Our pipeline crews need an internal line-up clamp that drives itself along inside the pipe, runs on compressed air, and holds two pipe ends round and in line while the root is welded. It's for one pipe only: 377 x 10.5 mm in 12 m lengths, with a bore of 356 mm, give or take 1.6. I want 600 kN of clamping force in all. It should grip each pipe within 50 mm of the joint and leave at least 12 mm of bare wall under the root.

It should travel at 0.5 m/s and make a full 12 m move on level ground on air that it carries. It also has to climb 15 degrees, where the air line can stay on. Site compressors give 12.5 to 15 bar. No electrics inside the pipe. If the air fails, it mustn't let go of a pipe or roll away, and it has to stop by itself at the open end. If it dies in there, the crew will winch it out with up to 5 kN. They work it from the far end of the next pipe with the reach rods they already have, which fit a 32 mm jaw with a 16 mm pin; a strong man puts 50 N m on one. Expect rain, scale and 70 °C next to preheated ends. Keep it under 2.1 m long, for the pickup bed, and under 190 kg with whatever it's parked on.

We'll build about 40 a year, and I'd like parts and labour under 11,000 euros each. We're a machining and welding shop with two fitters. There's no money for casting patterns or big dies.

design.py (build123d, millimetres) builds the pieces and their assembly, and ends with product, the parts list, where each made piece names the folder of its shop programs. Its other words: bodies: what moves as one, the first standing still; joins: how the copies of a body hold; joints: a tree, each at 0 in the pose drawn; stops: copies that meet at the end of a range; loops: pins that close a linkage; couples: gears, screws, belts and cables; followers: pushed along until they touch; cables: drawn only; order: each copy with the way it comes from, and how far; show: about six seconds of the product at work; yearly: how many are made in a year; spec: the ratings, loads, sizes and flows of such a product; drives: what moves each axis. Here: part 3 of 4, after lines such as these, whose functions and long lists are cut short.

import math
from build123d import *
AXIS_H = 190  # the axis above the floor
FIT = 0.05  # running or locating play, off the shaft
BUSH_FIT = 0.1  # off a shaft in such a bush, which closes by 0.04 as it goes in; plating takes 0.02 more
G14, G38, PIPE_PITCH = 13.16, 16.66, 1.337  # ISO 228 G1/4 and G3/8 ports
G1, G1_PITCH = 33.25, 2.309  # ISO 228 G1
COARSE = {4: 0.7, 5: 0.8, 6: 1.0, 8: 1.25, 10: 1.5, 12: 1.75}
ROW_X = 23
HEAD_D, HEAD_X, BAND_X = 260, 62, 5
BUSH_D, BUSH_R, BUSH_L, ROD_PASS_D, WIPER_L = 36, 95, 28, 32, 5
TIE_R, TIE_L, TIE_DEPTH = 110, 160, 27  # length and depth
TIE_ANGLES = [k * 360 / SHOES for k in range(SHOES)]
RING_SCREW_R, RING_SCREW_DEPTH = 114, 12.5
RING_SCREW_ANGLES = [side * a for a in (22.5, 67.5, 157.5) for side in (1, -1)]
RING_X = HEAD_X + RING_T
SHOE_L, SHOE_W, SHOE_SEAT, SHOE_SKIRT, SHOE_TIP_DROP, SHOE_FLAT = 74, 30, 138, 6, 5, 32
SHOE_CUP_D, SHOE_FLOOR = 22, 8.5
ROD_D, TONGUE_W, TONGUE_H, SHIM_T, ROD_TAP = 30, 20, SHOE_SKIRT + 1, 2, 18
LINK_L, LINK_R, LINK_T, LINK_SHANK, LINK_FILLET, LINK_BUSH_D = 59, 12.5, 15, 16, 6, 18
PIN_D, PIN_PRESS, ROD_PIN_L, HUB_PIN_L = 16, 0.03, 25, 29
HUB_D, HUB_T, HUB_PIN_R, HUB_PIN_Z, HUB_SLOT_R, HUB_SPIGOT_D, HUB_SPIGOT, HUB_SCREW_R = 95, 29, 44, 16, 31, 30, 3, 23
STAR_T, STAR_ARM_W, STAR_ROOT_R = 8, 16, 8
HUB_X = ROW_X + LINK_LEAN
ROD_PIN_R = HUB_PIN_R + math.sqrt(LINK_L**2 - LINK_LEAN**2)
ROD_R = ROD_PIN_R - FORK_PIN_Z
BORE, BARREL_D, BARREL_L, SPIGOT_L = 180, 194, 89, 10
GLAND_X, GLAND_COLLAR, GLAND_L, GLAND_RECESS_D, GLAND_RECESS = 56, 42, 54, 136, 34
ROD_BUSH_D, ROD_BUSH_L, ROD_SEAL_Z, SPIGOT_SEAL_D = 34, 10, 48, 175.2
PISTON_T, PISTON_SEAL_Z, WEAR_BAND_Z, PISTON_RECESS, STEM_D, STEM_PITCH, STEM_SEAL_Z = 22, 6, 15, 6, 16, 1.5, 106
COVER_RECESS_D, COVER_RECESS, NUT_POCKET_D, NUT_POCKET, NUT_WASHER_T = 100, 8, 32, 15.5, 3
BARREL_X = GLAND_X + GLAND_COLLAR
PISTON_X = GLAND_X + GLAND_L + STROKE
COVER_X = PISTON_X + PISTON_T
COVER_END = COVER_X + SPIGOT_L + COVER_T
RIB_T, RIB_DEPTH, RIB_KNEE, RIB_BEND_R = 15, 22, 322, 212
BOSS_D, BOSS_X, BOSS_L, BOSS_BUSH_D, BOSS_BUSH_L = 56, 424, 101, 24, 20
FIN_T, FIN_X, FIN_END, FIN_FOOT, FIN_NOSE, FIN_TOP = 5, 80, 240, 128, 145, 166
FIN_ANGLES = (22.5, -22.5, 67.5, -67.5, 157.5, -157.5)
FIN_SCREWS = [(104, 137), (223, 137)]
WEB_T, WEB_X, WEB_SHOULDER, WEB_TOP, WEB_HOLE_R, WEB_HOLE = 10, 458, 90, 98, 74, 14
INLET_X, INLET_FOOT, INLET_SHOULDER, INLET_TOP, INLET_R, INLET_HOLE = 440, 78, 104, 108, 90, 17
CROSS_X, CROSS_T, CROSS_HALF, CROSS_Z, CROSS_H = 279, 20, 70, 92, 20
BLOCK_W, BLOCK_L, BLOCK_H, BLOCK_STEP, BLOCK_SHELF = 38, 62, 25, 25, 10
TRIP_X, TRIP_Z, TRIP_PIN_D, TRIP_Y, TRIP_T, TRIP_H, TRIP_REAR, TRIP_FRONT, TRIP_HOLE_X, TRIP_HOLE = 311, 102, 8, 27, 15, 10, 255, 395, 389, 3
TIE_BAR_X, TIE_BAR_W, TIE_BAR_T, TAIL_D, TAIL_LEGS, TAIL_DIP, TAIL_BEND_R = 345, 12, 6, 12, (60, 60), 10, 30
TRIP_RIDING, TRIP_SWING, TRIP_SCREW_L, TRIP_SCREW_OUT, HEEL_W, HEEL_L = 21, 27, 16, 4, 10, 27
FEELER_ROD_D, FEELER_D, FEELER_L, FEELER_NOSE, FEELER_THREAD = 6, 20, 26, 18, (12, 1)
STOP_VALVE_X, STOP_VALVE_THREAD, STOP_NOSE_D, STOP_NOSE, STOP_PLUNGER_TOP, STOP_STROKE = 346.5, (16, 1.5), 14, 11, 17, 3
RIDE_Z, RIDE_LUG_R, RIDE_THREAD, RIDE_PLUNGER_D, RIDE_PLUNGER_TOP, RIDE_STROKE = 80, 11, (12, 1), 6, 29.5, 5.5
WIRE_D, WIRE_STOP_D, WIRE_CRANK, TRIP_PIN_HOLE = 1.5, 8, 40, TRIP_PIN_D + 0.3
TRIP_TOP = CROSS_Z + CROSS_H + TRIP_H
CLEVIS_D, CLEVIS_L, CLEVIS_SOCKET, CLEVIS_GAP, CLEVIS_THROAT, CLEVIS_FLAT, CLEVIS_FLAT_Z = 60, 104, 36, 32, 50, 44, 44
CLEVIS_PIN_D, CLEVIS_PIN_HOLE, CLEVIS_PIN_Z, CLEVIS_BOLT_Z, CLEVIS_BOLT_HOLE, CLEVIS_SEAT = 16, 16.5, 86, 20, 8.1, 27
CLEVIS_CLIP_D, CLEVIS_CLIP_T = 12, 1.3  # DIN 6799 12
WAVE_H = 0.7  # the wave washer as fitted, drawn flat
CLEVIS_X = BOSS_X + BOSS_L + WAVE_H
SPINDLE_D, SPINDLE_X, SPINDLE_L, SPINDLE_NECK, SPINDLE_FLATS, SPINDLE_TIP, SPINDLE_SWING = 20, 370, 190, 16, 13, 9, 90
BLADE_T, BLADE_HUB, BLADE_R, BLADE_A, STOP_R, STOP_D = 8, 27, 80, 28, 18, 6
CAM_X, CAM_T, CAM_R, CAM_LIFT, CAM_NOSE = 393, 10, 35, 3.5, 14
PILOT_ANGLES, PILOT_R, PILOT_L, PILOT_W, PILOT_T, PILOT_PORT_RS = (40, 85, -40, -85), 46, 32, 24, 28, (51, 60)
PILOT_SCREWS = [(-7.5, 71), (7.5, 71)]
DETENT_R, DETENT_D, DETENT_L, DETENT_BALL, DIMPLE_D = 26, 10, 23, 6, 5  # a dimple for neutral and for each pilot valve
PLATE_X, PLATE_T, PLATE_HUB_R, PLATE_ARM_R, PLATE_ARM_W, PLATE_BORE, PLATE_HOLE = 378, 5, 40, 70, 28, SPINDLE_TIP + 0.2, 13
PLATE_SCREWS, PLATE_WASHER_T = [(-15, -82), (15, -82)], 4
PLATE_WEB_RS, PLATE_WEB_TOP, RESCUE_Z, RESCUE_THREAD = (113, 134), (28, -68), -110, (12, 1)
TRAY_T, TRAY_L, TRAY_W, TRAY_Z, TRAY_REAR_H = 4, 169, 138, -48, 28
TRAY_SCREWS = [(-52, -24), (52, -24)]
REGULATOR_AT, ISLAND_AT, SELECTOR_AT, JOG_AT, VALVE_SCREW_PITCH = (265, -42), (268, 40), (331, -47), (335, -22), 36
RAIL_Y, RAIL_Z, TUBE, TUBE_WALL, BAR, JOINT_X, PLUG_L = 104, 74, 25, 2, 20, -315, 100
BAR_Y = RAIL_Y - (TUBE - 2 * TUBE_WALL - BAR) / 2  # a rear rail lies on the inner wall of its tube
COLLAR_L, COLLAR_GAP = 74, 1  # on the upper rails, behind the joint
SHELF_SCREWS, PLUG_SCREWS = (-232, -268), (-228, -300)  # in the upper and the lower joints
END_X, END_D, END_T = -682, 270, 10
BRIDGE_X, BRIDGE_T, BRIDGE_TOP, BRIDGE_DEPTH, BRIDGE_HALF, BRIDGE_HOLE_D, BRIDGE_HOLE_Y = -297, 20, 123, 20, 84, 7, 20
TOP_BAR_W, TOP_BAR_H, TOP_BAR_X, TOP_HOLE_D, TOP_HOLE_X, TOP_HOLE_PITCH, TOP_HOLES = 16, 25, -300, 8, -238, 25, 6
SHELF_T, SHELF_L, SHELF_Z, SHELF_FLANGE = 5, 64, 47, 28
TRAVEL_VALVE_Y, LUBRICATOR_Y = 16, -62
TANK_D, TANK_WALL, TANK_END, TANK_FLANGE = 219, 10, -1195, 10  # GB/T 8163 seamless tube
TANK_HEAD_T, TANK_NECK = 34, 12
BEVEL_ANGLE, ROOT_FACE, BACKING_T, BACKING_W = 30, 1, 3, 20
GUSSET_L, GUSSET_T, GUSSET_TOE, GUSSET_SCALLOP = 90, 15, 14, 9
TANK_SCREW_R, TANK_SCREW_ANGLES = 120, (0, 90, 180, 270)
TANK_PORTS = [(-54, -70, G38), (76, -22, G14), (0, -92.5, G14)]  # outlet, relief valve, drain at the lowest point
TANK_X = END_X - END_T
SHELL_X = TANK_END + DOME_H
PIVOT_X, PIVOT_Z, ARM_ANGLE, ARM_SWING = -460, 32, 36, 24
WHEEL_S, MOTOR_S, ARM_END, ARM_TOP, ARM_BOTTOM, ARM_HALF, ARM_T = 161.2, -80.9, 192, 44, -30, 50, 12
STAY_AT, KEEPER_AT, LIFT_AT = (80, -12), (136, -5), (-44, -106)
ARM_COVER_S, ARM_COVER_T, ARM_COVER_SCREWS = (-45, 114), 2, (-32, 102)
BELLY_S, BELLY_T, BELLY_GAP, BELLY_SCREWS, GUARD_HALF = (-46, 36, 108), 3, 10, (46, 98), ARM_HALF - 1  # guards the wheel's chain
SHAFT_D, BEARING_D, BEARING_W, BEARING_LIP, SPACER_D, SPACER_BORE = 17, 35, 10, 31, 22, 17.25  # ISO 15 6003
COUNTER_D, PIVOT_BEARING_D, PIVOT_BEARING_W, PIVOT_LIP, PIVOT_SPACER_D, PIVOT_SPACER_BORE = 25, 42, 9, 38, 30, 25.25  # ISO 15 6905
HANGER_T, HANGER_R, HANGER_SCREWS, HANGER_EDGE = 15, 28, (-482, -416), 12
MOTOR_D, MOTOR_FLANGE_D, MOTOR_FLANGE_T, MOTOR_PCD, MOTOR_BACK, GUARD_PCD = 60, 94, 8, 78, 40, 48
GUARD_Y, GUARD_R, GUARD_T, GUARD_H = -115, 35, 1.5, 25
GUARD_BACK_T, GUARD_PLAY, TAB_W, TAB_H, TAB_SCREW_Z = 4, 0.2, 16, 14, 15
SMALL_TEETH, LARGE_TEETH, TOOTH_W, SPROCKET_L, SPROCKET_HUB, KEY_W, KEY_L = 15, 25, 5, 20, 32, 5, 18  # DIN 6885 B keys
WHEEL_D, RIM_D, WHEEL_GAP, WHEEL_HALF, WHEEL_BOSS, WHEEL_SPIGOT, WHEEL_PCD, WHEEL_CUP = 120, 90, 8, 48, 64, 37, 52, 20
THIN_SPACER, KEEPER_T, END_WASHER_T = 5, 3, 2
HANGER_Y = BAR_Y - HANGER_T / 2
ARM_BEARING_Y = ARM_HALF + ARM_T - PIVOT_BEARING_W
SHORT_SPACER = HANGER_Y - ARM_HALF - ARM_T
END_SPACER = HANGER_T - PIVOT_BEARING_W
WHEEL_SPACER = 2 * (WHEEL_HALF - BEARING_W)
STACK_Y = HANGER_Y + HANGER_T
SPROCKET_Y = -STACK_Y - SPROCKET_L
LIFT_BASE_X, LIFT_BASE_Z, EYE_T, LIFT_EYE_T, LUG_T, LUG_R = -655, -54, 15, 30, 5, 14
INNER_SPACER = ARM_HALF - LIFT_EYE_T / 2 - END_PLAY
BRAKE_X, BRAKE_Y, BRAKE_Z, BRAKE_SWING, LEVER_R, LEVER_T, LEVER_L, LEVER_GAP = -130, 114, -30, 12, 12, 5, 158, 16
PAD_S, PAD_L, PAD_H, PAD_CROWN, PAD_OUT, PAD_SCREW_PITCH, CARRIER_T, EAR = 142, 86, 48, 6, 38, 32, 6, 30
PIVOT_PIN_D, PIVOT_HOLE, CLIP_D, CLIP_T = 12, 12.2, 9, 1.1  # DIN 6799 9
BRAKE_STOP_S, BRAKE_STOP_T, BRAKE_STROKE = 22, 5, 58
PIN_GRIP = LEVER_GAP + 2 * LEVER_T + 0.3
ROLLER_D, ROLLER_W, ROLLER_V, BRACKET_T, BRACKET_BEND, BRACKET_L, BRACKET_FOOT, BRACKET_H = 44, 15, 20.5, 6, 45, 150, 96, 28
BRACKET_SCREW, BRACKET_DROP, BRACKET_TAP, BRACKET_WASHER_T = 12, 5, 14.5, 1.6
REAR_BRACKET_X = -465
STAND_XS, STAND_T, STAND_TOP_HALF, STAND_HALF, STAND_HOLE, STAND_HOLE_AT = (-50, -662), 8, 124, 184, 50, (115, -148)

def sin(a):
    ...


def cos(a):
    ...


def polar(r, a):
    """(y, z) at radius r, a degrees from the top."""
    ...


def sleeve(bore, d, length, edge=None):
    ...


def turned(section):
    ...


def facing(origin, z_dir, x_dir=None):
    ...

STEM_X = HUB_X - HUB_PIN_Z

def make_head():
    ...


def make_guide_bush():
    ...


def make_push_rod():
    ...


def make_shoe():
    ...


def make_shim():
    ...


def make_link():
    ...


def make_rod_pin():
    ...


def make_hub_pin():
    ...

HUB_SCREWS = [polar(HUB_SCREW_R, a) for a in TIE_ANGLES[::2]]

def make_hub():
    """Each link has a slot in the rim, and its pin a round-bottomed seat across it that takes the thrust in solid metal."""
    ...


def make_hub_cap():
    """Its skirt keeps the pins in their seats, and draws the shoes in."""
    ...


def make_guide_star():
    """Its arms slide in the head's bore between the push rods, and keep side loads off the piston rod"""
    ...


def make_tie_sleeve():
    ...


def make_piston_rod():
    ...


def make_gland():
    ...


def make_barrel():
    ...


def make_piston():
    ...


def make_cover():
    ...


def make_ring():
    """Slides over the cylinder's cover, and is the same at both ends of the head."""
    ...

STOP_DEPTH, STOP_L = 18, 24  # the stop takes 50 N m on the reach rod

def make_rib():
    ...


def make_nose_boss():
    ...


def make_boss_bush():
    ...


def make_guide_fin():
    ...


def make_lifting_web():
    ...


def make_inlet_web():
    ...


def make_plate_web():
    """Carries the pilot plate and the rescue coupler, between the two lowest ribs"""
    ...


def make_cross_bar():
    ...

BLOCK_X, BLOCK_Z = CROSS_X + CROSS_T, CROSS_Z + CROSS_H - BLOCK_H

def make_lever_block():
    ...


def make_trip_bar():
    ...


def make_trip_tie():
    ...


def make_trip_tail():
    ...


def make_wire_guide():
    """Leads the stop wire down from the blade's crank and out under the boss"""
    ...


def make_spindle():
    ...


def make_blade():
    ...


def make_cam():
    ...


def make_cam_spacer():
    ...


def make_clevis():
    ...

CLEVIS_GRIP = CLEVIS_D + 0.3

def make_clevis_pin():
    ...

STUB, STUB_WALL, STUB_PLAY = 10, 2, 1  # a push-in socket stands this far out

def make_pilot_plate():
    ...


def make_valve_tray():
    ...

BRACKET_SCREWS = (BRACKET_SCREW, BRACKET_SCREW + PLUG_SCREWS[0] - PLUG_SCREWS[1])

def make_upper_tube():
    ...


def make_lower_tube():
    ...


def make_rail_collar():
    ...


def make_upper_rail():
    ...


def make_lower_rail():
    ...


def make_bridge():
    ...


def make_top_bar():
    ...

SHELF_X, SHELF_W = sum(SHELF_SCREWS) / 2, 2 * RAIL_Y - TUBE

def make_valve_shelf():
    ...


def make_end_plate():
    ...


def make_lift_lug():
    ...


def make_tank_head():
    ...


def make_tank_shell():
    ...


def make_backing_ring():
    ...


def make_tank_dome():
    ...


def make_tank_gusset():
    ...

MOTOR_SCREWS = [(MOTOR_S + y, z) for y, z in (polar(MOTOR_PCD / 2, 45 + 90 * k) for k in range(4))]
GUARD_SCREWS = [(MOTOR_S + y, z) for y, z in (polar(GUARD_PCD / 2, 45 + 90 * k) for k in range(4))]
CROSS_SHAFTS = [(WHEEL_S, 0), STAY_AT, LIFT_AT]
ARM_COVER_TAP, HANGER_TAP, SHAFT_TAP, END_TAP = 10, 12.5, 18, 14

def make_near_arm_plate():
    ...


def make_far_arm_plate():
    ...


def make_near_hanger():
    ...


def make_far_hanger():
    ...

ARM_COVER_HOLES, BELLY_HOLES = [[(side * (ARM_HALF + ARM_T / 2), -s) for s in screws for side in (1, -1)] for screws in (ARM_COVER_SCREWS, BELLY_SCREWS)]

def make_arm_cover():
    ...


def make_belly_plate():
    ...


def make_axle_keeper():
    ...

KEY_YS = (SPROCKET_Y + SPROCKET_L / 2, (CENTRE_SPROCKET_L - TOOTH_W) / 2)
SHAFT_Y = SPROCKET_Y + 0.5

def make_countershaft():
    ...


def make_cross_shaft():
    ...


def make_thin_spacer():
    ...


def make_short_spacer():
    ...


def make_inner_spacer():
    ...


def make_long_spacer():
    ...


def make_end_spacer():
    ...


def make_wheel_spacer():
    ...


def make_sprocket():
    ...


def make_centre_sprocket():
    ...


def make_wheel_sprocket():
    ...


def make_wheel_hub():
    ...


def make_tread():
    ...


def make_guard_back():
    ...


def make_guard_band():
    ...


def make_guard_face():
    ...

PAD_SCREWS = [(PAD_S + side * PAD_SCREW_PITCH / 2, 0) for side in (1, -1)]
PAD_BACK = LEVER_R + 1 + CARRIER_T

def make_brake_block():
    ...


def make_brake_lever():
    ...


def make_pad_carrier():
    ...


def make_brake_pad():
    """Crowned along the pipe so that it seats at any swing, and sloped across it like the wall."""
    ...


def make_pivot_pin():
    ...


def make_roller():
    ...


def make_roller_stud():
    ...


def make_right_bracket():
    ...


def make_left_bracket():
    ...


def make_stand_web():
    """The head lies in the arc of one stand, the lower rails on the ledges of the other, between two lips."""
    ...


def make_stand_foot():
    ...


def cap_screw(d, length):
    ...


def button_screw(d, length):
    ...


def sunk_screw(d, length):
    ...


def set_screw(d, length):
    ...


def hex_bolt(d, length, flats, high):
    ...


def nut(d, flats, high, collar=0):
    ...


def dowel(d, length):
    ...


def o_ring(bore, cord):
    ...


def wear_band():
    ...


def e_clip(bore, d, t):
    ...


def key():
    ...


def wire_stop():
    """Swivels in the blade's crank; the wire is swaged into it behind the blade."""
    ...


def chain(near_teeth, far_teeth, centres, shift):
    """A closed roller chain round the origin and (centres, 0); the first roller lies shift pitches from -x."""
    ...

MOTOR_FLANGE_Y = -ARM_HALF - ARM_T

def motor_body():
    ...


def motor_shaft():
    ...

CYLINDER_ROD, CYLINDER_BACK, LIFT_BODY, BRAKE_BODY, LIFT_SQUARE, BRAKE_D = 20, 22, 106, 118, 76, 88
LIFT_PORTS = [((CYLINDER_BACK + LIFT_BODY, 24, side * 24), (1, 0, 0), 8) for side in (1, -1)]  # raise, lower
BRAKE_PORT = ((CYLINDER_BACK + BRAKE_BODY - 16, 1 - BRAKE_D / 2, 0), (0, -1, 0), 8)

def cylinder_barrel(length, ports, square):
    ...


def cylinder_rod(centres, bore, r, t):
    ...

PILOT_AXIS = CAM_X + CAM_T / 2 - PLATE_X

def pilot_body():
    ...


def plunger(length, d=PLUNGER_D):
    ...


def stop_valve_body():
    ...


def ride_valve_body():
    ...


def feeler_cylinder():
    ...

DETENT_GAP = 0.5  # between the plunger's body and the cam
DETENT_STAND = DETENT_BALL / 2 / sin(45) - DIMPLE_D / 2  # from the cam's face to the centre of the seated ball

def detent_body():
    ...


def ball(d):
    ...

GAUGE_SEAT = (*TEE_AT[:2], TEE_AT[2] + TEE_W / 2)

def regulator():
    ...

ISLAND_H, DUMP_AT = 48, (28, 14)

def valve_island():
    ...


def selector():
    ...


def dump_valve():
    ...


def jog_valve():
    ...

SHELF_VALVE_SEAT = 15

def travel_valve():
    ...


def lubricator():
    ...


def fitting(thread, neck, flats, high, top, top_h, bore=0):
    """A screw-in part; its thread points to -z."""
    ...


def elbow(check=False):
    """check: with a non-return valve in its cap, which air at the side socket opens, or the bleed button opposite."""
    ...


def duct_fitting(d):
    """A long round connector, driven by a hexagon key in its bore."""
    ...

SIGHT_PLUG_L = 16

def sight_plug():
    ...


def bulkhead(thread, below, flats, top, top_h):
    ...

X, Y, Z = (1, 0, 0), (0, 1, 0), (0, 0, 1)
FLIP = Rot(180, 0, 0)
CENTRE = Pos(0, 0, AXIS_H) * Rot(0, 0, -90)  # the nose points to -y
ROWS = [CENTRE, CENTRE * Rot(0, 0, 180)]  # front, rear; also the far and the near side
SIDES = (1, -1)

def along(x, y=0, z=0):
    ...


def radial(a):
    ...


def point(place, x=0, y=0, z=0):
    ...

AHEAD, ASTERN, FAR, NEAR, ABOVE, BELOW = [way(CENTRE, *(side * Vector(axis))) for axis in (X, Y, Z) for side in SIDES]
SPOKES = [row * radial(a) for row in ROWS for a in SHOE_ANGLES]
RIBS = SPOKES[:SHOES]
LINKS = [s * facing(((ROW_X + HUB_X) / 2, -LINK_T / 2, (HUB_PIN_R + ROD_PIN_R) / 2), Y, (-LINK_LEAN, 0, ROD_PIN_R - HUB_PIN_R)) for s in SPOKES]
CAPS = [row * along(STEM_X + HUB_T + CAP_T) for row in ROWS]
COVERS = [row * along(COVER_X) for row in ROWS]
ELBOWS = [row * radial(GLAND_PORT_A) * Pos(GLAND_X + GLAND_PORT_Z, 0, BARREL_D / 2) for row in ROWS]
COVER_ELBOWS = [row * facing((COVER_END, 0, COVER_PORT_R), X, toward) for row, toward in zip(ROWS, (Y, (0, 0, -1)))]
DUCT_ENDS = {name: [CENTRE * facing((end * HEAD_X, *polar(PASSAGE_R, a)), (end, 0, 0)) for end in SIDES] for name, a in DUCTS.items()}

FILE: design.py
FINS = [CENTRE * radial(a) * facing((0, math.copysign(RIB_T + FIN_T, a) / 2 + FIN_T / 2, 0), (0, -1, 0), X) for a in FIN_ANGLES]
FIN_SEATS = [CENTRE * radial(a) * facing((x, math.copysign(RIB_T / 2 + FIN_T, a), r), (0, a, 0)) for a in FIN_ANGLES for x, r in FIN_SCREWS]
TRAY = CENTRE * facing((COVER_END, 0, TRAY_Z), Z, (0, -1, 0))
PILOTS = [CENTRE * radial(a) * along(PLATE_X) for a in PILOT_ANGLES]
PLATE_SEATS = [CENTRE * along(PLATE_X - PLATE_T, *at) * FLIP for at in PLATE_SCREWS]
REGULATOR, ISLAND, SELECTOR = [CENTRE * Pos(*at, TRAY_Z + TRAY_T) for at in (REGULATOR_AT, ISLAND_AT, SELECTOR_AT)]
TRAVEL_VALVE, LUBRICATOR = [CENTRE * Pos(SHELF_X, y, SHELF_Z + SHELF_T) for y in (TRAVEL_VALVE_Y, LUBRICATOR_Y)]
JOG_VALVE = CENTRE * Pos(*JOG_AT, TRAY_Z) * FLIP
STOP_VALVE = CENTRE * Pos(STOP_VALVE_X, 0, BLOCK_Z)
RIDE_VALVE = CENTRE * along(CROSS_X, TRIP_Y, RIDE_Z)
FEELER_X = CROSS_X + CROSS_T / 2
FEELER = CENTRE * Pos(FEELER_X, -TRIP_Y, CROSS_Z)
DETENT = CENTRE * along(CAM_X, 0, -DETENT_R)
CLEVIS_EYE = CENTRE * facing((CLEVIS_X + CLEVIS_PIN_Z, -CLEVIS_D / 2, 0), Y, (-1, 0, 0))
INLET, RESCUE = CENTRE * along(INLET_X + WEB_T, -INLET_R), CENTRE * along(PLATE_X + WEB_T, 0, RESCUE_Z)
INLET_SHANK = 24
CORNERS = [(side, level) for level in SIDES for side in SIDES]
TANK_FITTINGS = [CENTRE * along(TANK_X, y, z) for y, z, _ in TANK_PORTS]
ARM = CENTRE * facing((PIVOT_X, 0, PIVOT_Z), Y, (-cos(ARM_ANGLE), 0, sin(ARM_ANGLE)))
HANGERS = CENTRE * facing((PIVOT_X, 0, PIVOT_Z), Y, (-1, 0, 0))
ARM_COVER, BELLY = [ARM * facing((0, t, 0), (0, -1, 0), Z) for t in (ARM_TOP + ARM_COVER_T, ARM_BOTTOM - BELLY_GAP)]
COUNTER, MOTOR, WHEEL = ARM * Rot(0, 0, 180), ARM * Pos(MOTOR_S, 0), ARM * Pos(WHEEL_S, 0)
GUARD = ARM * Pos(MOTOR_S / 2, 0, GUARD_Y) * FLIP
WHEEL_HALVES = [WHEEL, WHEEL * Rot(0, 0, 90) * FLIP]
ARM_SIDES = [Pos(), FLIP]
SHAFT_ENDS = [MOTOR * Pos(0, 0, SPROCKET_Y) * FLIP, ARM * Pos(0, 0, SPROCKET_Y) * FLIP, ARM * Pos(0, 0, STACK_Y)]
LIFT_BASE, LIFT_EYE = Vector(point(CENTRE, LIFT_BASE_X, 0, LIFT_BASE_Z)), Vector(point(ARM, *LIFT_AT))
LIFT = facing(LIFT_BASE, FAR, LIFT_EYE - LIFT_BASE)
LEVERS = [CENTRE * facing((BRAKE_X, side * BRAKE_Y, BRAKE_Z), (0, 0, side), (-1, 0, 0)) for side in SIDES]
PADS = [CENTRE * facing((BRAKE_X - PAD_S, side * BRAKE_Y, BRAKE_Z), (0, side, 0), (-side, 0, 0)) for side in SIDES]
BRAKE_CYLINDER = CENTRE * facing((BRAKE_X - PAD_S, BRAKE_Y - EAR, BRAKE_Z), Z, (0, -1, 0))
PINS = [*[CENTRE * Pos(BRAKE_X - s, side * (BRAKE_Y - t), BRAKE_Z + LEVER_GAP / 2 + LEVER_T) * FLIP for s, t in ((0, 0), (PAD_S, EAR)) for side in SIDES],
        LIFT * Pos(0, 0, -LEVER_GAP / 2 - LUG_T)]
PAD_BOLTS = [CENTRE * Pos(BRAKE_X - s, side * BRAKE_Y, BRAKE_Z + LEVER_GAP / 2 + LEVER_T) for side in SIDES for s, _ in PAD_SCREWS]
BRACKET_SEATS = [(PLUG_SCREWS[1] - BRACKET_SCREW, RAIL_Y - TUBE / 2, TUBE / 2, 1), (REAR_BRACKET_X, BAR_Y - BAR / 2, BAR / 2, -1)]
BRACKETS = [(CENTRE * facing((x, side * (y - BRACKET_T), -RAIL_Z - drop - BRACKET_DROP), (0, side, 0), (side, 0, 0)), side * ahead) for x, y, drop, ahead in BRACKET_SEATS for side in SIDES]
ROLLERS = [place * Pos(0, 2 * BRACKET_T * sin(BRACKET_BEND), 2 * BRACKET_T * (1 - cos(BRACKET_BEND))) * Rot(BRACKET_BEND, 0, 0) * Pos(hand * BRACKET_L, ROLLER_V) * FLIP
           for place, hand in BRACKETS]
BRACKET_BOLTS = [CENTRE * facing((x + ahead * s, side * (y - BRACKET_T), -RAIL_Z), (0, -side, 0)) for x, y, _, ahead in BRACKET_SEATS for side in SIDES for s in BRACKET_SCREWS]
SHELF_BOLTS = [CENTRE * facing((x, side * (SHELF_W / 2 - SHELF_T), RAIL_Z), (0, -side, 0)) for side in SIDES for x in SHELF_SCREWS]

if __name__ == "__main__":
    bush, rod, shoe, shim, link, rod_pin, hub_pin = make_guide_bush(), make_push_rod(), make_shoe(), make_shim(), make_link(), make_rod_pin(), make_hub_pin()
    link_bush, star, hub_screw, tie_sleeve = turned(sleeve(PIN_D + FIT, LINK_BUSH_D, LINK_T)), make_guide_star(), sunk_screw(6, 40), make_tie_sleeve()
    wiper, shoe_screw, tie_bolt = turned(sleeve(ROD_D - BUSH_FIT, BUSH_D, WIPER_L)), button_screw(10, 25), cap_screw(12, TIE_L)
    hub, hub_cap, piston_rod, gland, barrel, piston, cover = make_hub(), make_hub_cap(), make_piston_rod(), make_gland(), make_barrel(), make_piston(), make_cover()
    ring, rib, fin, trip_bar, tail, boss_bush = make_ring(), make_rib(), make_guide_fin(), make_trip_bar(), make_trip_tail(), make_boss_bush()

    upper_tube, lower_tube, upper_rail, lower_rail, gusset, lug = make_upper_tube(), make_lower_tube(), make_upper_rail(), make_lower_rail(), make_tank_gusset(), make_lift_lug()
    cross_shaft, sprocket, wheel_hub, tread, keeper = make_cross_shaft(), make_sprocket(), make_wheel_hub(), make_tread(), make_axle_keeper()
    thin_spacer, short_spacer, inner_spacer, end_spacer = make_thin_spacer(), make_short_spacer(), make_inner_spacer(), make_end_spacer()
    block, lever, carrier, pad, pivot_pin = make_brake_block(), make_brake_lever(), make_pad_carrier(), make_brake_pad(), make_pivot_pin()
    roller, stud, right_bracket, left_bracket = make_roller(), make_roller_stud(), make_right_bracket(), make_left_bracket()
    stand_web, stand_foot = make_stand_web(), make_stand_foot()
    inner_ring, outer_ring = turned(sleeve(SHAFT_D, 22.8, BEARING_W)), turned(sleeve(23.3, BEARING_D, BEARING_W))
    pivot_inner, pivot_outer = turned(sleeve(COUNTER_D, 31, PIVOT_BEARING_W)), turned(sleeve(31.5, PIVOT_BEARING_D, PIVOT_BEARING_W))
    m8x12, m8x20, m8x25, m8x30, m8x40 = [cap_screw(8, length) for length in (12, 20, 25, 30, 40)]
    m4x35, m5x12, m6x20, m6x45 = cap_screw(4, 35), cap_screw(5, 12), cap_screw(6, 20), cap_screw(6, 45)
    b4x6, b5x10, b6x12, b6x16, b8x16 = button_screw(4, 6), button_screw(5, 10), button_screw(6, 12), button_screw(6, 16), button_screw(8, 16)
    spigot_seal, pilot, pilot_plunger, collar = o_ring(175, 3), pilot_body(), plunger(26), make_rail_collar()
    assembly = Compound(children=[
        CENTRE * along(0) * make_head(),  # Head-1
        *[s * Pos(ROW_X, 0, BUSH_R) * bush for s in SPOKES],  # Guide bush
        *[s * Pos(ROW_X, 0, BUSH_R + BUSH_L) * wiper for s in SPOKES],  # Wiper
        *[s * Pos(ROW_X, 0, ROD_R) * rod for s in SPOKES],  # Push rod
        *[s * Pos(ROW_X, 0, SHOE_SEAT - SHIM_T) * shim for s in SPOKES],  # Shim
        *[s * along(ROW_X, 0, SHOE_SEAT) * shoe for s in SPOKES],  # Shoe
        *[s * Pos(ROW_X, 0, SHOE_SEAT + SHOE_FLOOR) * shoe_screw for s in SPOKES],  # Shoe screw
        *[place * link for place in LINKS],  # Link
        *[place * Pos(side * LINK_L / 2, 0) * link_bush for place in LINKS for side in SIDES],  # Link bush
        *[s * facing((HUB_X, -HUB_PIN_L / 2, HUB_PIN_R), Y) * hub_pin for s in SPOKES],  # Hub pin
        *[s * facing((ROW_X, -ROD_PIN_L / 2, ROD_PIN_R), Y) * rod_pin for s in SPOKES],  # Rod pin
        *[row * along(STEM_X - STAR_T) * star for row in ROWS],  # Guide star
        *[row * along(STEM_X) * hub for row in ROWS],  # Hub
        *[place * FLIP * hub_cap for place in CAPS],  # Hub cap
        *[place * Pos(*at) * hub_screw for place in CAPS for at in HUB_SCREWS],  # Hub screw
        *[row * along(STEM_X) * piston_rod for row in ROWS],  # Piston rod
        *[row * along(STEM_X + STEM_SEAL_Z) * o_ring(12.5, 2) for row in ROWS],  # Stem seal
        *[row * along(GLAND_X) * gland for row in ROWS],  # Gland
        *[row * along(GLAND_X + GLAND_RECESS) * turned(sleeve(ROD_D, ROD_BUSH_D, ROD_BUSH_L)) for row in ROWS],  # Rod bush
        *[row * along(GLAND_X + ROD_SEAL_Z) * o_ring(29.5, 3) for row in ROWS],  # Rod seal
        *[row * along(BARREL_X + SPIGOT_L / 2) * spigot_seal for row in ROWS],  # Gland seal
        *[row * along(PISTON_X) * piston for row in ROWS],  # Piston
        *[row * along(PISTON_X + PISTON_SEAL_Z) * o_ring(171, 5) for row in ROWS],  # Piston seal
        *[row * along(PISTON_X + WEAR_BAND_Z - 3) * wear_band() for row in ROWS],  # Wear band
        *[row * along(COVER_X - PISTON_RECESS) * turned(sleeve(17, 30, NUT_WASHER_T)) for row in ROWS],  # Piston washer
        *[row * along(COVER_X - PISTON_RECESS + NUT_WASHER_T) * nut(STEM_D, 24, 14.8) for row in ROWS],  # Piston nut
        *[row * along(BARREL_X) * barrel for row in ROWS],  # Barrel
        *[place * cover for place in COVERS],  # Cover
        *[place * Pos(0, 0, SPIGOT_L / 2) * spigot_seal for place in COVERS],  # Cover seal
        *[row * along(COVER_END, *polar(TIE_R, a)) * tie_bolt for row in ROWS for a in TIE_ANGLES],  # Tie bolt
        *[row * along(HEAD_X, *polar(TIE_R, a)) * tie_sleeve for row in ROWS for a in TIE_ANGLES],  # Tie sleeve
        *[place * elbow(check=True) for place in COVER_ELBOWS],  # Cover elbow
        *[place * elbow() for place in ELBOWS],  # Gland elbow
        *[place * duct_fitting(8) for name, ends in DUCT_ENDS.items() if name != "tank" for place in ends],  # Duct fitting
        *[place * duct_fitting(10) for place in DUCT_ENDS["tank"]],  # Tank duct fitting
        *[row * along(HEAD_X) * ring for row in ROWS],  # Ring
        *[row * along(RING_X, *polar(RING_SCREW_R, a)) * m8x20 for row in ROWS for a in RING_SCREW_ANGLES],  # Ring screw
        *[s * facing((0, RIB_T / 2, 0), (0, -1, 0), X) * rib for s in RIBS],  # Rib
        CENTRE * along(BOSS_X) * make_nose_boss(),  # Nose boss-1
        *[CENTRE * along(x) * boss_bush for x in (BOSS_X, BOSS_X + BOSS_L - BOSS_BUSH_L)],  # Boss bush
        CENTRE * along(BOSS_X + STOP_DEPTH - STOP_L, 0, -STOP_R) * dowel(STOP_D, STOP_L),  # Stop pin-1
        CENTRE * along(WEB_X) * make_lifting_web(),  # Lifting web-1
        CENTRE * radial(-90) * along(INLET_X) * make_inlet_web(),  # Inlet web-1
        CENTRE * along(PLATE_X) * make_plate_web(),  # Plate web-1
        CENTRE * make_wire_guide(),  # Wire guide-1
        CENTRE * along(CROSS_X) * make_cross_bar(),  # Cross bar-1
        CENTRE * Pos(BLOCK_X, 0, BLOCK_Z) * make_lever_block(),  # Lever block-1
        *[place * fin for place in FINS],  # Guide fin
        *[place * b6x16 for place in FIN_SEATS],  # Fin screw
        *[CENTRE * facing((TRIP_X, side * TRIP_Y + TRIP_T / 2, TRIP_Z), (0, -1, 0), X) * trip_bar for side in SIDES],  # Trip bar
        *[CENTRE * Pos(TRIP_REAR, side * TRIP_Y, TRIP_TOP - TRIP_H / 2) * Rot(0, 0, 180) * tail for side in SIDES],  # Trip tail
        CENTRE * Pos(TIE_BAR_X, 0, TRIP_TOP) * make_trip_tie(),  # Trip tie-1
        CENTRE * facing((TRIP_X, -35, TRIP_Z), Y) * dowel(TRIP_PIN_D, 70),  # Trip pin-1
        CENTRE * Pos(TIE_BAR_X, 0, TRIP_TOP - TRIP_SCREW_OUT + TRIP_SCREW_L) * set_screw(6, TRIP_SCREW_L),  # Trip screw-1
        CENTRE * Pos(TIE_BAR_X, 0, TRIP_TOP + TIE_BAR_T) * nut(6, 10, 5.2),  # Trip nut-1
        FEELER * feeler_cylinder(),  # Feeler cylinder-1
        FEELER * Pos(0, 0, CROSS_H) * FLIP * plunger(30, FEELER_ROD_D),  # Feeler rod-1
        CENTRE * along(BOSS_X, 0, -WIRE_CRANK) * wire_stop(),  # Wire stop-1
        STOP_VALVE * stop_valve_body(),  # Stop valve-1
        STOP_VALVE * Pos(0, 0, STOP_PLUNGER_TOP) * FLIP * plunger(22),  # Stop plunger-1
        RIDE_VALVE * ride_valve_body(),  # Ride valve-1
        RIDE_VALVE * Pos(0, 0, RIDE_PLUNGER_TOP) * FLIP * plunger(26, RIDE_PLUNGER_D),  # Ride plunger-1
        CENTRE * along(SPINDLE_X) * make_spindle(),  # Spindle-1
        CENTRE * along(BOSS_X - BLADE_T) * make_blade(),  # Blade-1
        CENTRE * along(CAM_X + CAM_T) * make_cam_spacer(),  # Cam spacer-1
        CENTRE * along(CAM_X) * make_cam(),  # Cam-1
        CENTRE * along(CAM_X) * FLIP * nut(12, 18, 10.8),  # Cam nut-1
        CENTRE * along(BOSS_X + BOSS_L) * turned(sleeve(21, 28, WAVE_H)),  # Wave washer-1
        CENTRE * along(CLEVIS_X) * make_clevis(),  # Clevis-1
        CENTRE * Pos(CLEVIS_X + CLEVIS_BOLT_Z, 0, CLEVIS_SEAT) * hex_bolt(8, 50, 13, 5.3),  # Clevis bolt-1
        CLEVIS_EYE * make_clevis_pin(),  # Clevis pin-1
        CLEVIS_EYE * Pos(0, 0, CLEVIS_GRIP) * e_clip(CLEVIS_CLIP_D, 23, CLEVIS_CLIP_T),  # Clevis clip-1
        INLET * bulkhead(16, INLET_SHANK, 22, 18, 22),  # Inlet coupler-1
        INLET * Pos(0, 0, -WEB_T) * FLIP * nut(16, 24, 8),  # Inlet nut-1
        RESCUE * bulkhead(RESCUE_THREAD[0], INLET_SHANK, 17, 14, 18),  # Rescue coupler-1
        RESCUE * Pos(0, 0, -WEB_T) * FLIP * nut(RESCUE_THREAD[0], 18, 6),  # Rescue nut-1
        CENTRE * along(PLATE_X - PLATE_T) * make_pilot_plate(),  # Pilot plate-1
        *[place * turned(sleeve(8.4, 23, PLATE_WASHER_T)) for place in PLATE_SEATS],  # Plate washer
        *[place * Pos(0, 0, PLATE_WASHER_T) * m8x20 for place in PLATE_SEATS],  # Plate screw
        TRAY * make_valve_tray(),  # Valve tray-1
        *[CENTRE * along(COVER_END + TRAY_T, *at) * m8x12 for at in TRAY_SCREWS],  # Tray screw
        *[place * pilot for place in PILOTS],  # Pilot valve
        *[place * facing((0, CAM_R, PILOT_AXIS), Y) * pilot_plunger for place in PILOTS],  # Pilot plunger
        *[place * Pos(*at, PILOT_T) * m4x35 for place in PILOTS for at in PILOT_SCREWS],  # Pilot screw
        DETENT * Pos(0, 0, -DETENT_GAP) * detent_body(),  # Detent-1
        DETENT * Pos(0, 0, -DETENT_STAND) * ball(DETENT_BALL),  # Detent ball-1
        CENTRE * along(PLATE_X, 0, -DETENT_R) * nut(DETENT_D, 16, 5),  # Detent nut-1
        JOG_VALVE * jog_valve(),  # Jog valve-1
        REGULATOR * regulator(),  # Regulator-1
        REGULATOR * Pos(*GAUGE_SEAT) * fitting(G14, 2, 14, 10, 40, 22),  # Tank gauge-1
        SELECTOR * selector(),  # Drive selector-1
        ISLAND * valve_island(),  # Valve island-1
        ISLAND * Pos(*DUMP_AT, ISLAND_H) * dump_valve(),  # Dump valve-1
        *[place * Pos(side * VALVE_SCREW_PITCH / 2, 0, -TRAY_T) * FLIP * m5x12 for place in (REGULATOR, ISLAND, SELECTOR, JOG_VALVE) for side in SIDES],  # Valve screw
        *[place * Pos(side * VALVE_SCREW_PITCH / 2, 0, SHELF_VALVE_SEAT) * cap_screw(5, 20) for place in (TRAVEL_VALVE, LUBRICATOR) for side in SIDES],  # Shelf valve screw
        *[CENTRE * Pos(JOINT_X, side * RAIL_Y, RAIL_Z) * Rot(90 - 90 * side, 0, 0) * upper_tube for side in SIDES],  # Upper tube
        *[CENTRE * Pos(JOINT_X, side * RAIL_Y, -RAIL_Z) * Rot(90 - 90 * side, 0, 0) * lower_tube for side in SIDES],  # Lower tube
        *[CENTRE * Pos(END_X, side * BAR_Y, RAIL_Z) * upper_rail for side in SIDES],  # Upper rail
        *[CENTRE * Pos(END_X, side * BAR_Y, -RAIL_Z) * Rot(90 - 90 * side, 0, 0) * lower_rail for side in SIDES],  # Lower rail
        *[CENTRE * Pos(JOINT_X - COLLAR_GAP - COLLAR_L, side * RAIL_Y, RAIL_Z) * collar for side in SIDES],  # Rail collar
        CENTRE * along(BRIDGE_X) * make_bridge(),  # Bridge-1
        CENTRE * Pos(TOP_BAR_X, 0, BRIDGE_TOP + TOP_BAR_H / 2) * make_top_bar(),  # Top bar-1
        CENTRE * Pos(SHELF_X, 0, SHELF_Z) * make_valve_shelf(),  # Valve shelf-1
        *[place * m8x20 for place in SHELF_BOLTS],  # Shelf screw
        TRAVEL_VALVE * travel_valve(),  # Travel valve-1
        LUBRICATOR * lubricator(),  # Lubricator-1
        CENTRE * along(TANK_X) * make_end_plate(),  # End plate-1
        *[CENTRE * facing((LIFT_BASE_X, side * (LEVER_GAP + LUG_T) / 2 - LUG_T / 2, LIFT_BASE_Z), Y, X) * lug for side in SIDES],  # Lift lug
        CENTRE * along(TANK_X - TANK_HEAD_T) * make_tank_head(),  # Tank head-1
        CENTRE * along(SHELL_X) * make_tank_shell(),  # Tank shell-1
        CENTRE * along(SHELL_X - BACKING_W / 2) * make_backing_ring(),  # Backing ring-1
        CENTRE * along(TANK_END) * make_tank_dome(),  # Tank dome-1
        *[CENTRE * radial(math.degrees(math.atan2(side * RAIL_Y, level * RAIL_Z))) * facing((TANK_X - TANK_FLANGE, GUSSET_T / 2, TANK_D / 2), (0, -1, 0), X) * gusset for side, level in CORNERS],  # Tank gusset
        *[CENTRE * along(END_X, *polar(TANK_SCREW_R, a)) * m8x20 for a in TANK_SCREW_ANGLES],  # Tank screw
        TANK_FITTINGS[0] * fitting(G38, 11, 19, 8, 14, STUB, 8),  # Tank outlet-1
        TANK_FITTINGS[1] * fitting(G14, 11, 17, 8, 16, 26),  # Relief valve-1
        TANK_FITTINGS[2] * fitting(G14, 11, 17, 6, 10, 6),  # Drain cock-1
        CENTRE * along(TANK_X) * sight_plug(),  # Sight plug-1
        HANGERS * Pos(0, 0, HANGER_Y) * make_far_hanger(),  # Far hanger-1
        HANGERS * Pos(0, 0, -HANGER_Y - HANGER_T) * make_near_hanger(),  # Near hanger-1
        *[CENTRE * Pos(x, side * BAR_Y, RAIL_Z + BAR / 2) * m8x30 for side in SIDES for x in HANGER_SCREWS],  # Hanger screw
        *[ARM * side * Pos(0, 0, HANGER_Y) * pivot_outer for side in ARM_SIDES],  # Hanger bearing outer
        *[ARM * side * Pos(0, 0, HANGER_Y) * pivot_inner for side in ARM_SIDES],  # Hanger bearing inner
        ARM * Pos(0, 0, ARM_HALF) * make_far_arm_plate(),  # Far arm plate-1
        ARM * Pos(0, 0, -ARM_HALF - ARM_T) * make_near_arm_plate(),  # Near arm plate-1
        *[ARM * side * Pos(0, 0, ARM_BEARING_Y) * pivot_outer for side in ARM_SIDES],  # Arm bearing outer
        *[ARM * side * Pos(0, 0, ARM_BEARING_Y) * pivot_inner for side in ARM_SIDES],  # Arm bearing inner
        *[ARM * Pos(*at, -ARM_HALF) * cross_shaft for at in CROSS_SHAFTS],  # Cross shaft
        *[ARM * Pos(*at) * side * Pos(0, 0, ARM_HALF + ARM_T) * m8x25 for at in CROSS_SHAFTS[1:] for side in ARM_SIDES],  # Arm screw
        *[ARM * Pos(0, 0, side * (ARM_HALF + ARM_T + KEEPER_T / 2) - KEEPER_T / 2) * keeper for side in SIDES],  # Axle keeper
        *[WHEEL * side * Pos(0, 0, ARM_HALF + ARM_T + KEEPER_T) * m8x30 for side in ARM_SIDES],  # Axle screw
        *[ARM * Pos(*KEEPER_AT) * side * Pos(0, 0, ARM_HALF + ARM_T + KEEPER_T) * m8x12 for side in ARM_SIDES],  # Keeper screw
        ARM_COVER * make_arm_cover(),  # Arm cover-1
        *[ARM_COVER * Pos(*at) * FLIP * b5x10 for at in ARM_COVER_HOLES],  # Arm cover screw
        BELLY * make_belly_plate(),  # Belly plate-1
        *[BELLY * Pos(*at, -BELLY_GAP) * turned(sleeve(5.3, 10, BELLY_GAP)) for at in BELLY_HOLES],  # Belly spacer
        *[BELLY * Pos(*at, BELLY_T) * button_screw(5, 20) for at in BELLY_HOLES],  # Belly screw
        COUNTER * Pos(0, 0, SHAFT_Y) * make_countershaft(),  # Countershaft-1
        *[place * Pos(0, 0, SPROCKET_Y) * sprocket for place in (MOTOR, COUNTER)],  # Sprocket
        COUNTER * Pos(0, 0, -TOOTH_W / 2) * make_centre_sprocket(),  # Centre sprocket-1
        *[place * Pos(0, 0, y) * key() for place, y in ((MOTOR, KEY_YS[0]), (COUNTER, KEY_YS[0]), (COUNTER * Pos((COUNTER_D - SHAFT_D) / 2, 0), KEY_YS[1]))],  # Key
        *[place * turned(sleeve(6.6, 22, END_WASHER_T)) for place in SHAFT_ENDS],  # End washer
        *[place * Pos(0, 0, END_WASHER_T) * b6x12 for place in SHAFT_ENDS],  # End screw
        ARM * Pos(0, 0, -ARM_BEARING_Y) * make_long_spacer(),  # Long spacer-1
        *[ARM * Pos(0, 0, y) * short_spacer for y in (ARM_HALF + ARM_T, -HANGER_Y, ARM_BEARING_Y - SHORT_SPACER)],  # Short spacer
        *[ARM * Pos(*LIFT_AT) * side * Pos(0, 0, ARM_HALF - INNER_SPACER) * inner_spacer for side in ARM_SIDES],  # Inner spacer
        *[ARM * side * Pos(0, 0, STACK_Y - END_SPACER) * end_spacer for side in ARM_SIDES],  # End spacer
        *[place * thin_spacer for place in ROLLERS],  # Thin spacer
        MOTOR * motor_body(),  # Air motor-1
        MOTOR * motor_shaft(),  # Motor shaft-1
        *[ARM * Pos(*at, MOTOR_FLANGE_Y - MOTOR_FLANGE_T) * FLIP * m6x20 for at in MOTOR_SCREWS],  # Motor screw
        MOTOR * Pos(0, 0, SPROCKET_Y + TOOTH_W / 2) * chain(SMALL_TEETH, SMALL_TEETH, -MOTOR_S, 0.5),  # Motor chain-1
        ARM * chain(SMALL_TEETH, LARGE_TEETH, WHEEL_S, 0),  # Wheel chain-1
        GUARD * make_guard_back(),  # Guard back-1
        *[ARM * Pos(*at, GUARD_Y - GUARD_BACK_T) * FLIP * sunk_screw(5, 10) for at in GUARD_SCREWS],  # Guard back screw
        GUARD * make_guard_band(),  # Guard band-1
        GUARD * Pos(0, 0, GUARD_H) * make_guard_face(),  # Guard face-1
        *[GUARD * facing((0, side * GUARD_R, TAB_SCREW_Z), (0, side, 0)) * b4x6 for side in SIDES],  # Guard screw
        WHEEL * Pos(0, 0, -TOOTH_W / 2) * make_wheel_sprocket(),  # Wheel sprocket-1
        *[half * wheel_hub for half in WHEEL_HALVES],  # Wheel hub
        *[half * tread for half in WHEEL_HALVES],  # Tread
        *[half * Pos(side * WHEEL_PCD / 2, 0, WHEEL_HALF - WHEEL_CUP) * m6x45 for half in WHEEL_HALVES for side in SIDES],  # Wheel screw
        *[half * Pos(0, 0, WHEEL_HALF - BEARING_W) * outer_ring for half in WHEEL_HALVES],  # Wheel bearing outer
        *[half * Pos(0, 0, WHEEL_HALF - BEARING_W) * inner_ring for half in WHEEL_HALVES],  # Wheel bearing inner
        WHEEL * Pos(0, 0, -WHEEL_SPACER / 2) * make_wheel_spacer(),  # Wheel spacer-1
        *[half * Pos(0, 0, WHEEL_HALF) * turned(sleeve(SHAFT_D + 0.1, SPACER_D, ARM_HALF - WHEEL_HALF)) for half in WHEEL_HALVES],  # Wheel washer
        LIFT * cylinder_barrel(LIFT_BODY, LIFT_PORTS, True),  # Lift cylinder-1
        LIFT * cylinder_rod((LIFT_EYE - LIFT_BASE).length, SHAFT_D + 0.1, 15, LIFT_EYE_T),  # Lift rod-1
        *[place * Rot(0, 180, 0) * Pos(0, 0, -EYE_T / 2) * block for place in LEVERS],  # Brake block
        *[place * Pos(BRAKE_STOP_S, BRAKE_STOP_T, -14) * dowel(STOP_D, 28) for place in LEVERS],  # Lever stop
        *[place * Pos(0, 0, level * (LEVER_GAP + LEVER_T) / 2 - LEVER_T / 2) * lever for place in LEVERS for level in SIDES],  # Brake lever
        *[place * carrier for place in PADS],  # Pad carrier
        *[place * Pos(0, 0, PAD_BACK) * pad for place in PADS],  # Brake pad
        *[place * m8x40 for place in PAD_BOLTS],  # Pad bolt
        *[place * Pos(0, 0, -LEVER_GAP - 2 * LEVER_T) * FLIP * nut(8, 13, 6.8, 2.4) for place in PAD_BOLTS],  # Pad nut
        BRAKE_CYLINDER * cylinder_barrel(BRAKE_BODY, [BRAKE_PORT], False),  # Brake cylinder-1
        BRAKE_CYLINDER * cylinder_rod(2 * (BRAKE_Y - EAR), PIVOT_HOLE, LEVER_R, EYE_T),  # Brake rod-1
        *[place * pivot_pin for place in PINS],  # Pivot pin
        *[place * Pos(0, 0, PIN_GRIP) * e_clip(CLIP_D, 18.5, CLIP_T) for place in PINS],  # Pin clip

        *[place * right_bracket for place, hand in BRACKETS if hand > 0],  # Right bracket
        *[place * left_bracket for place, hand in BRACKETS if hand < 0],  # Left bracket
        *[place * turned(sleeve(8.4, 16, BRACKET_WASHER_T)) for place in BRACKET_BOLTS],  # Bracket washer
        *[place * Pos(0, 0, BRACKET_WASHER_T) * m8x20 for place in BRACKET_BOLTS],  # Bracket screw
        *[place * Pos(0, 0, 1) * roller for place in ROLLERS],  # Roller
        *[place * stud for place in ROLLERS],  # Roller stud
        *[place * Pos(0, 0, THIN_SPACER) * outer_ring for place in ROLLERS],  # Roller bearing outer
        *[place * Pos(0, 0, THIN_SPACER) * inner_ring for place in ROLLERS],  # Roller bearing inner
        *[place * Pos(0, 0, -BRACKET_T) * FLIP * b8x16 for place in ROLLERS],  # Roller screw
        *[CENTRE * along(x - STAND_T / 2) * stand_web for x in STAND_XS],  # Stand web
        *[CENTRE * Pos(x, 0, -AXIS_H) * stand_foot for x in STAND_XS],  # Stand foot
    ])


# ---- The product

YELLOW, GREY, BLACK, ZINC, BLACKENED = "#e8c400 paint", "#aab4ba paint", "#1c1f21 paint", "zinc steel", "blackened steel"
S235, S355, C45, CRMO, ALU, BRONZE = "mild steel S235", "structural steel S355", "steel C45", "alloy steel 42CrMo4", "aluminium 6061-T6", "phosphor bronze"
STAINLESS, SHAFTING, PIN_STEEL, RUBBER = "stainless steel 304", "hardened shaft steel", "bearing steel 100Cr6", "rubber NBR"
MADE = [
    (C45, "chrome", "Head"), (CRMO, "chrome", "Push rod", "Shoe", "Piston rod"), (CRMO, BLACKENED, "Link", "Hub", "Hub cap", "Cam"),
    (BRONZE, "bronze", "Guide bush", "Boss bush", "Guide star"), (ALU, "aluminium", "Gland", "Piston", "Wheel hub"), (S355, BLACK, "Barrel", "Cover"),
    (STAINLESS, "stainless steel", "Shim", "Guard back", "Guard band", "Guard face"),
    (S235, YELLOW, "Ring", "Rib", "Nose boss", "Lifting web", "Inlet web", "Plate web", "Cross bar", "Lever block", "Upper tube", "Lower tube", "Upper rail", "Lower rail", "Bridge", "Top bar", "End plate",
     "Rail collar", "Lift lug", "Brake block", "Tank gusset"), (S235, "steel", "Backing ring"),
    (S355, YELLOW, "Tank head", "Tank shell", "Tank dome", "Clevis", "Blade", "Wire guide"), (C45, YELLOW, "Clevis pin"), (S235, BLACK, "Pilot plate", "Valve tray", "Valve shelf", "Near hanger", "Far hanger", "Pad carrier"),
    (S355, GREY, "Trip bar", "Trip tail"), (S235, GREY, "Trip tie", "Near arm plate", "Far arm plate", "Arm cover", "Belly plate", "Stand web", "Stand foot"),
    (S235, ZINC, "Guide fin", "Brake lever", "Axle keeper", "Cam spacer", "Thin spacer", "Short spacer", "Inner spacer", "Long spacer", "End spacer", "Wheel spacer"), (S235, BLACKENED, "Tie sleeve"),
    (S355, ZINC, "Right bracket", "Left bracket"), (C45, ZINC, "Spindle", "Pivot pin", "Roller", "Roller stud"), (C45, BLACKENED, "Sprocket", "Centre sprocket", "Wheel sprocket"), (SHAFTING, "steel", "Countershaft", "Cross shaft"),
    (PIN_STEEL, "steel", "Rod pin", "Hub pin"), (RUBBER, "black rubber", "Tread", "Brake pad")]
# Socket screws are 12.9 or 10.9. All screws and plain nuts, and the piston rod in its hub, go in with medium threadlocker; pipe threads
# with sealant. Tie bolts are tightened to 40 N m; their sleeves keep the covers' lobes from bending.
STANDARD = {
    "ISO4762 M12x160": ["Tie bolt"], "ISO4762 M8x12": ["Tray screw", "Keeper screw"], "ISO4762 M8x20": ["Plate screw", "Ring screw", "Shelf screw", "Tank screw", "Bracket screw"],
    "ISO4762 M8x25": ["Arm screw"], "ISO4762 M8x30": ["Hanger screw", "Axle screw"], "ISO4762 M8x40": ["Pad bolt"], "ISO4762 M4x35": ["Pilot screw"], "ISO4762 M5x12": ["Valve screw"], "ISO4762 M5x20": ["Shelf valve screw"],
    "ISO10642 M6x40": ["Hub screw"], "ISO4026 M6x16": ["Trip screw"], "ISO4762 M6x20": ["Motor screw"], "ISO4762 M6x45": ["Wheel screw"], "ISO7380 M10x25": ["Shoe screw"], "ISO7380 M8x16": ["Roller screw"], "ISO7380 M6x16": ["Fin screw"],
    "ISO7380 M6x12": ["End screw"], "ISO7380 M5x10": ["Arm cover screw"], "ISO7380 M5x20": ["Belly screw"], "ISO10642 M5x10": ["Guard back screw"], "ISO7380 M4x6": ["Guard screw"], "ISO4017 M8x50": ["Clevis bolt"],
    "ISO7040 M8": ["Pad nut"], "ISO4032 M12": ["Cam nut"], "ISO4032 M16x1.5": ["Piston nut"], "ISO7089 M16": ["Piston washer"], "ISO7089 M8": ["Bracket washer"], "ISO4035 M16x1.5": ["Inlet nut"],
    "ISO2338 8x70": ["Trip pin"], "DIN6799 9": ["Pin clip"], "DIN6799 12": ["Clevis clip"], "ISO4032 M6": ["Trip nut"], "ISO4035 M10": ["Detent nut"], "ISO4035 M12x1": ["Rescue nut"],
    "ORING 175x3": ["Gland seal", "Cover seal"], "ORING 171x5": ["Piston seal"], "ORING 29.5x3": ["Rod seal"], "ORING 12.5x2": ["Stem seal"],
    "BEARING 6003": [f"{place} bearing {ring}" for place in ("Wheel", "Roller") for ring in ("inner", "outer")]}
FINISHES = {**dict.fromkeys(["Hanger screw", "Axle screw", "Keeper screw", "Arm screw", "Tank screw", "Ring screw", "Pad bolt", "Roller screw", "Fin screw", "Trip screw"], BLACKENED),
            "Arm cover screw": GREY, "Clevis bolt": YELLOW, "Shoe screw": "copper"}


def thread(male, d, pitch, start, end):
    return {"male": male, "d": d, "pitch": pitch, "from": list(start), "to": list(end)}


def unit(name, finish, material, grams, *threads):
    return {"bought": name, "finish": finish, "material": material, "grams": grams, **({"threads": list(threads)} if threads else {})}


def pipe_thread(d):
    return thread(True, d, PIPE_PITCH, (0, 0, 0), (0, 0, -9))


VALVE_THREADS = [thread(False, 5, 0.8, (side * VALVE_SCREW_PITCH / 2, 0, 0), (side * VALVE_SCREW_PITCH / 2, 0, 12)) for side in SIDES]
MOTOR_NAME = "reversible vane air motor 0.5 kW with 24:1 planetary gearbox, 135 rpm, 29 N m"
LIFT_NAME, BRAKE_NAME = "compact air cylinder 63 x 50, 10 bar, with eyes", "spring-extend air brake cylinder 80 x 58, spring 1.5 kN, with eyes and quick-exhaust valve"
PILOT_NAME, RIDE_NAME = "3/2 plunger valve, normally closed, spring return, 10 bar", "3/2 panel plunger valve with overtravel, normally closed, spring return, 15 N, 10 bar"
STOP_NAME = "3/2 panel valve, bistable: a sprung plunger knocks its spool shut and vents it, a detent keeps it so, air resets it, 15 N, 10 bar"
FEELER_NAME, DETENT_NAME = "screw-in air cylinder 16 x 12, single acting, spring return, 10 bar", "spring ball plunger M10, hardened ball 6, 60 N"
PIVOT_BEARING_NAME = "sealed deep groove ball bearing 6905-2RS, 25x42x9"
UNITS = {
    **{f"{place} bearing {ring}": unit(PIVOT_BEARING_NAME, "steel", PIN_STEEL, grams) for place in ("Hanger", "Arm") for ring, grams in (("inner", 15), ("outer", 27))},
    "Link bush": unit("steel-backed wrapped bush 16x18x15, lined with woven PTFE fabric, dry running, 350 MPa at rest, 180 swinging", "bronze", "steel", 6),
    "Wave washer": unit("wave spring washer 21x28x0.3, free height 2, 60 N at 0.7", "steel", "spring steel", 1),
    "Stop pin": unit("hardened ground dowel pin ISO 8734 6x24", "steel", PIN_STEEL, 5), "Lever stop": unit("hardened ground dowel pin ISO 8734 6x28", "steel", PIN_STEEL, 6),
    "Belly spacer": unit("spacer sleeve 5.3x10x10", ZINC, "steel", 4), "Wire stop": unit("headed swivel nipple 8 for 1.5 wire rope", "steel", "steel", 8),
    "Wiper": unit("rod wiper seal 30x36x5", "black rubber", RUBBER, 3), "Rod bush": unit("wrapped plain bush 30x34x10", "bronze", "bronze", 15),
    "Wear band": unit("split piston guide band for a bore of 180, strip 6x1.5", "brown plastic", "PTFE", 11),
    "Gland elbow": unit("swivel push-in elbow R1/4 x 8", "nickel", "brass", 30, pipe_thread(G14)),
    "Cover elbow": unit("swivel push-in elbow R1/4 x 8 with pilot-operated check valve and manual bleed, 10 bar", "nickel", "brass", 55, pipe_thread(G14)),
    "Duct fitting": unit("long push-in connector G1/4 x 8 with face seal and hexagon socket, 20 bar", "nickel", "brass", 70, pipe_thread(G14)),
    "Tank duct fitting": unit("long push-in connector G1/4 x 10 with face seal and hexagon socket, 20 bar", "nickel", "brass", 70, pipe_thread(G14)),
    "Tank gauge": unit("pressure gauge 40, back stem R1/4, 0 to 25 bar", "stainless steel", "brass", 80, pipe_thread(G14)),
    "Sight plug": unit("screw plug DIN 908 G1 with sealing ring", ZINC, "steel", 135, thread(True, G1, G1_PITCH, (0, 0, 0), (0, 0, -SIGHT_PLUG_L))),
    "Tank outlet": unit("push-in fitting R3/8 x 10 with hose-burst valve, 25 bar", "nickel", "brass", 45, pipe_thread(G38)), "Relief valve": unit("safety relief valve R1/4, 16.5 bar", "brass", "brass", 65, pipe_thread(G14)),
    "Drain cock": unit("drain cock R1/4", "brass", "brass", 35, pipe_thread(G14)),
    "Inlet coupler": unit("bulkhead quick coupler with check valve, push-in 10, 25 bar", YELLOW, "brass", 90, thread(True, 16, 1.5, (0, 0, 0), (0, 0, -INLET_SHANK))),
    "Rescue coupler": unit("small bulkhead quick coupler, push-in 8, 25 bar", "nickel", "brass", 45, thread(True, *RESCUE_THREAD, (0, 0, 0), (0, 0, -INLET_SHANK))),
    "Ride valve": unit(RIDE_NAME, "nickel", "brass", 70, thread(True, *RIDE_THREAD, (0, 0, 0), (0, 0, CROSS_T))), "Ride plunger": unit(RIDE_NAME, "steel", "steel", 6),
    "Pilot valve": unit(PILOT_NAME, "brass", "brass", 130), "Pilot plunger": unit(PILOT_NAME, "steel", "steel", 14),
    "Stop valve": unit(STOP_NAME, "nickel", "brass", 110, thread(True, *STOP_VALVE_THREAD, (0, 0, 0), (0, 0, BLOCK_SHELF))), "Stop plunger": unit(STOP_NAME, "steel", "steel", 12),
    "Feeler cylinder": unit(FEELER_NAME, "nickel", "brass", 65, thread(True, *FEELER_THREAD, (0, 0, 0), (0, 0, FEELER_NOSE))), "Feeler rod": unit(FEELER_NAME, "steel", "steel", 8),
    "Detent": unit(DETENT_NAME, BLACKENED, "steel", 8, thread(True, DETENT_D, COARSE[DETENT_D], (0, 0, 0), (0, 0, -DETENT_L))), "Detent ball": unit(DETENT_NAME, "steel", PIN_STEEL, 1),
    "Jog valve": unit("5/3 hand lever valve, spring centred, both outlets vented at rest, 10 bar", BLACK, "aluminium", 140, *VALVE_THREADS),
    "Drive selector": unit("manifold with a 5/2 and a 3/2 selector valve and a pilot regulator, 10 bar", BLACK, "aluminium", 260, *VALVE_THREADS),
    "Regulator": unit("self-relieving filter-regulator with gauge and inlet tee, 20 bar in, 9 to 10 bar out", "#55595c paint", "aluminium", 520, *VALVE_THREADS,
                      thread(False, G14, PIPE_PITCH, GAUGE_SEAT, Vector(GAUGE_SEAT) - (0, 0, 12))),
    "Valve island": unit("valve island: air-piloted 3/2 inlet valve, normally open, two air-piloted 5/2 memory valves, shuttle and two-pressure valves, 4 s timer, 10 bar", BLACK, "aluminium", 560, *VALVE_THREADS,
                         thread(False, G14, PIPE_PITCH, (*DUMP_AT, ISLAND_H), (*DUMP_AT, ISLAND_H - 12))),
    "Dump valve": unit("venting ball valve R1/4", "#a3201c paint", "brass", 90, pipe_thread(G14)),
    "Travel valve": unit("pressure-piloted, spring-return travel block: closed-centre motor valve, piloted reducer, throttles, creep, brake and lift valves, 10 bar", "aluminium", "aluminium", 450),
    "Lubricator": unit("oil-mist lubricator G1/4, 10 bar", "aluminium", "aluminium", 220),
    "Air motor": unit(MOTOR_NAME, BLACK, "steel", 2900, *[thread(False, 5, 0.8, (s - MOTOR_S, t, GUARD_Y), (s - MOTOR_S, t, GUARD_Y + 12)) for s, t in GUARD_SCREWS]),
    "Motor shaft": unit(MOTOR_NAME, "steel", "steel", 180, thread(False, 6, 1, (0, 0, SHAFT_Y), (0, 0, SHAFT_Y + END_TAP))),
    "Lift cylinder": unit(LIFT_NAME, "aluminium", "aluminium", 980), "Lift rod": unit(LIFT_NAME, "chrome", "steel", 450),
    "Brake cylinder": unit(BRAKE_NAME, BLACK, "aluminium", 1700), "Brake rod": unit(BRAKE_NAME, "chrome", "steel", 400),
    "Motor chain": unit("roller chain 06B-1, 32 links", BLACKENED, "steel", 125), "Wheel chain": unit("roller chain 06B-1, 54 links", BLACKENED, "steel", 210),
    "Key": unit("parallel key DIN 6885 B 5x5x18", "steel", "steel", 3), "End washer": unit("washer ISO 7094 6.6x22x2", ZINC, "steel", 5),
    "Plate washer": unit("hardened clamping washer DIN 6340 8.4x23x4", BLACKENED, "steel", 11), "Wheel washer": unit("support washer DIN 988 17x22x2", "steel", "steel", 2)}
PIECES = {name: {"folder": name.lower().replace(" ", "_"), "material": material, "finish": finish} for material, finish, *names in MADE for name in names}
PIECES |= {name: {"bought": size, **({"finish": FINISHES[name]} if name in FINISHES else {})} for size, names in STANDARD.items() for name in names} | UNITS
PIECES["Hub"]["threads"] = [thread(False, STEM_D, STEM_PITCH, (0, 0, -HUB_SPIGOT), (0, 0, HUB_T))]
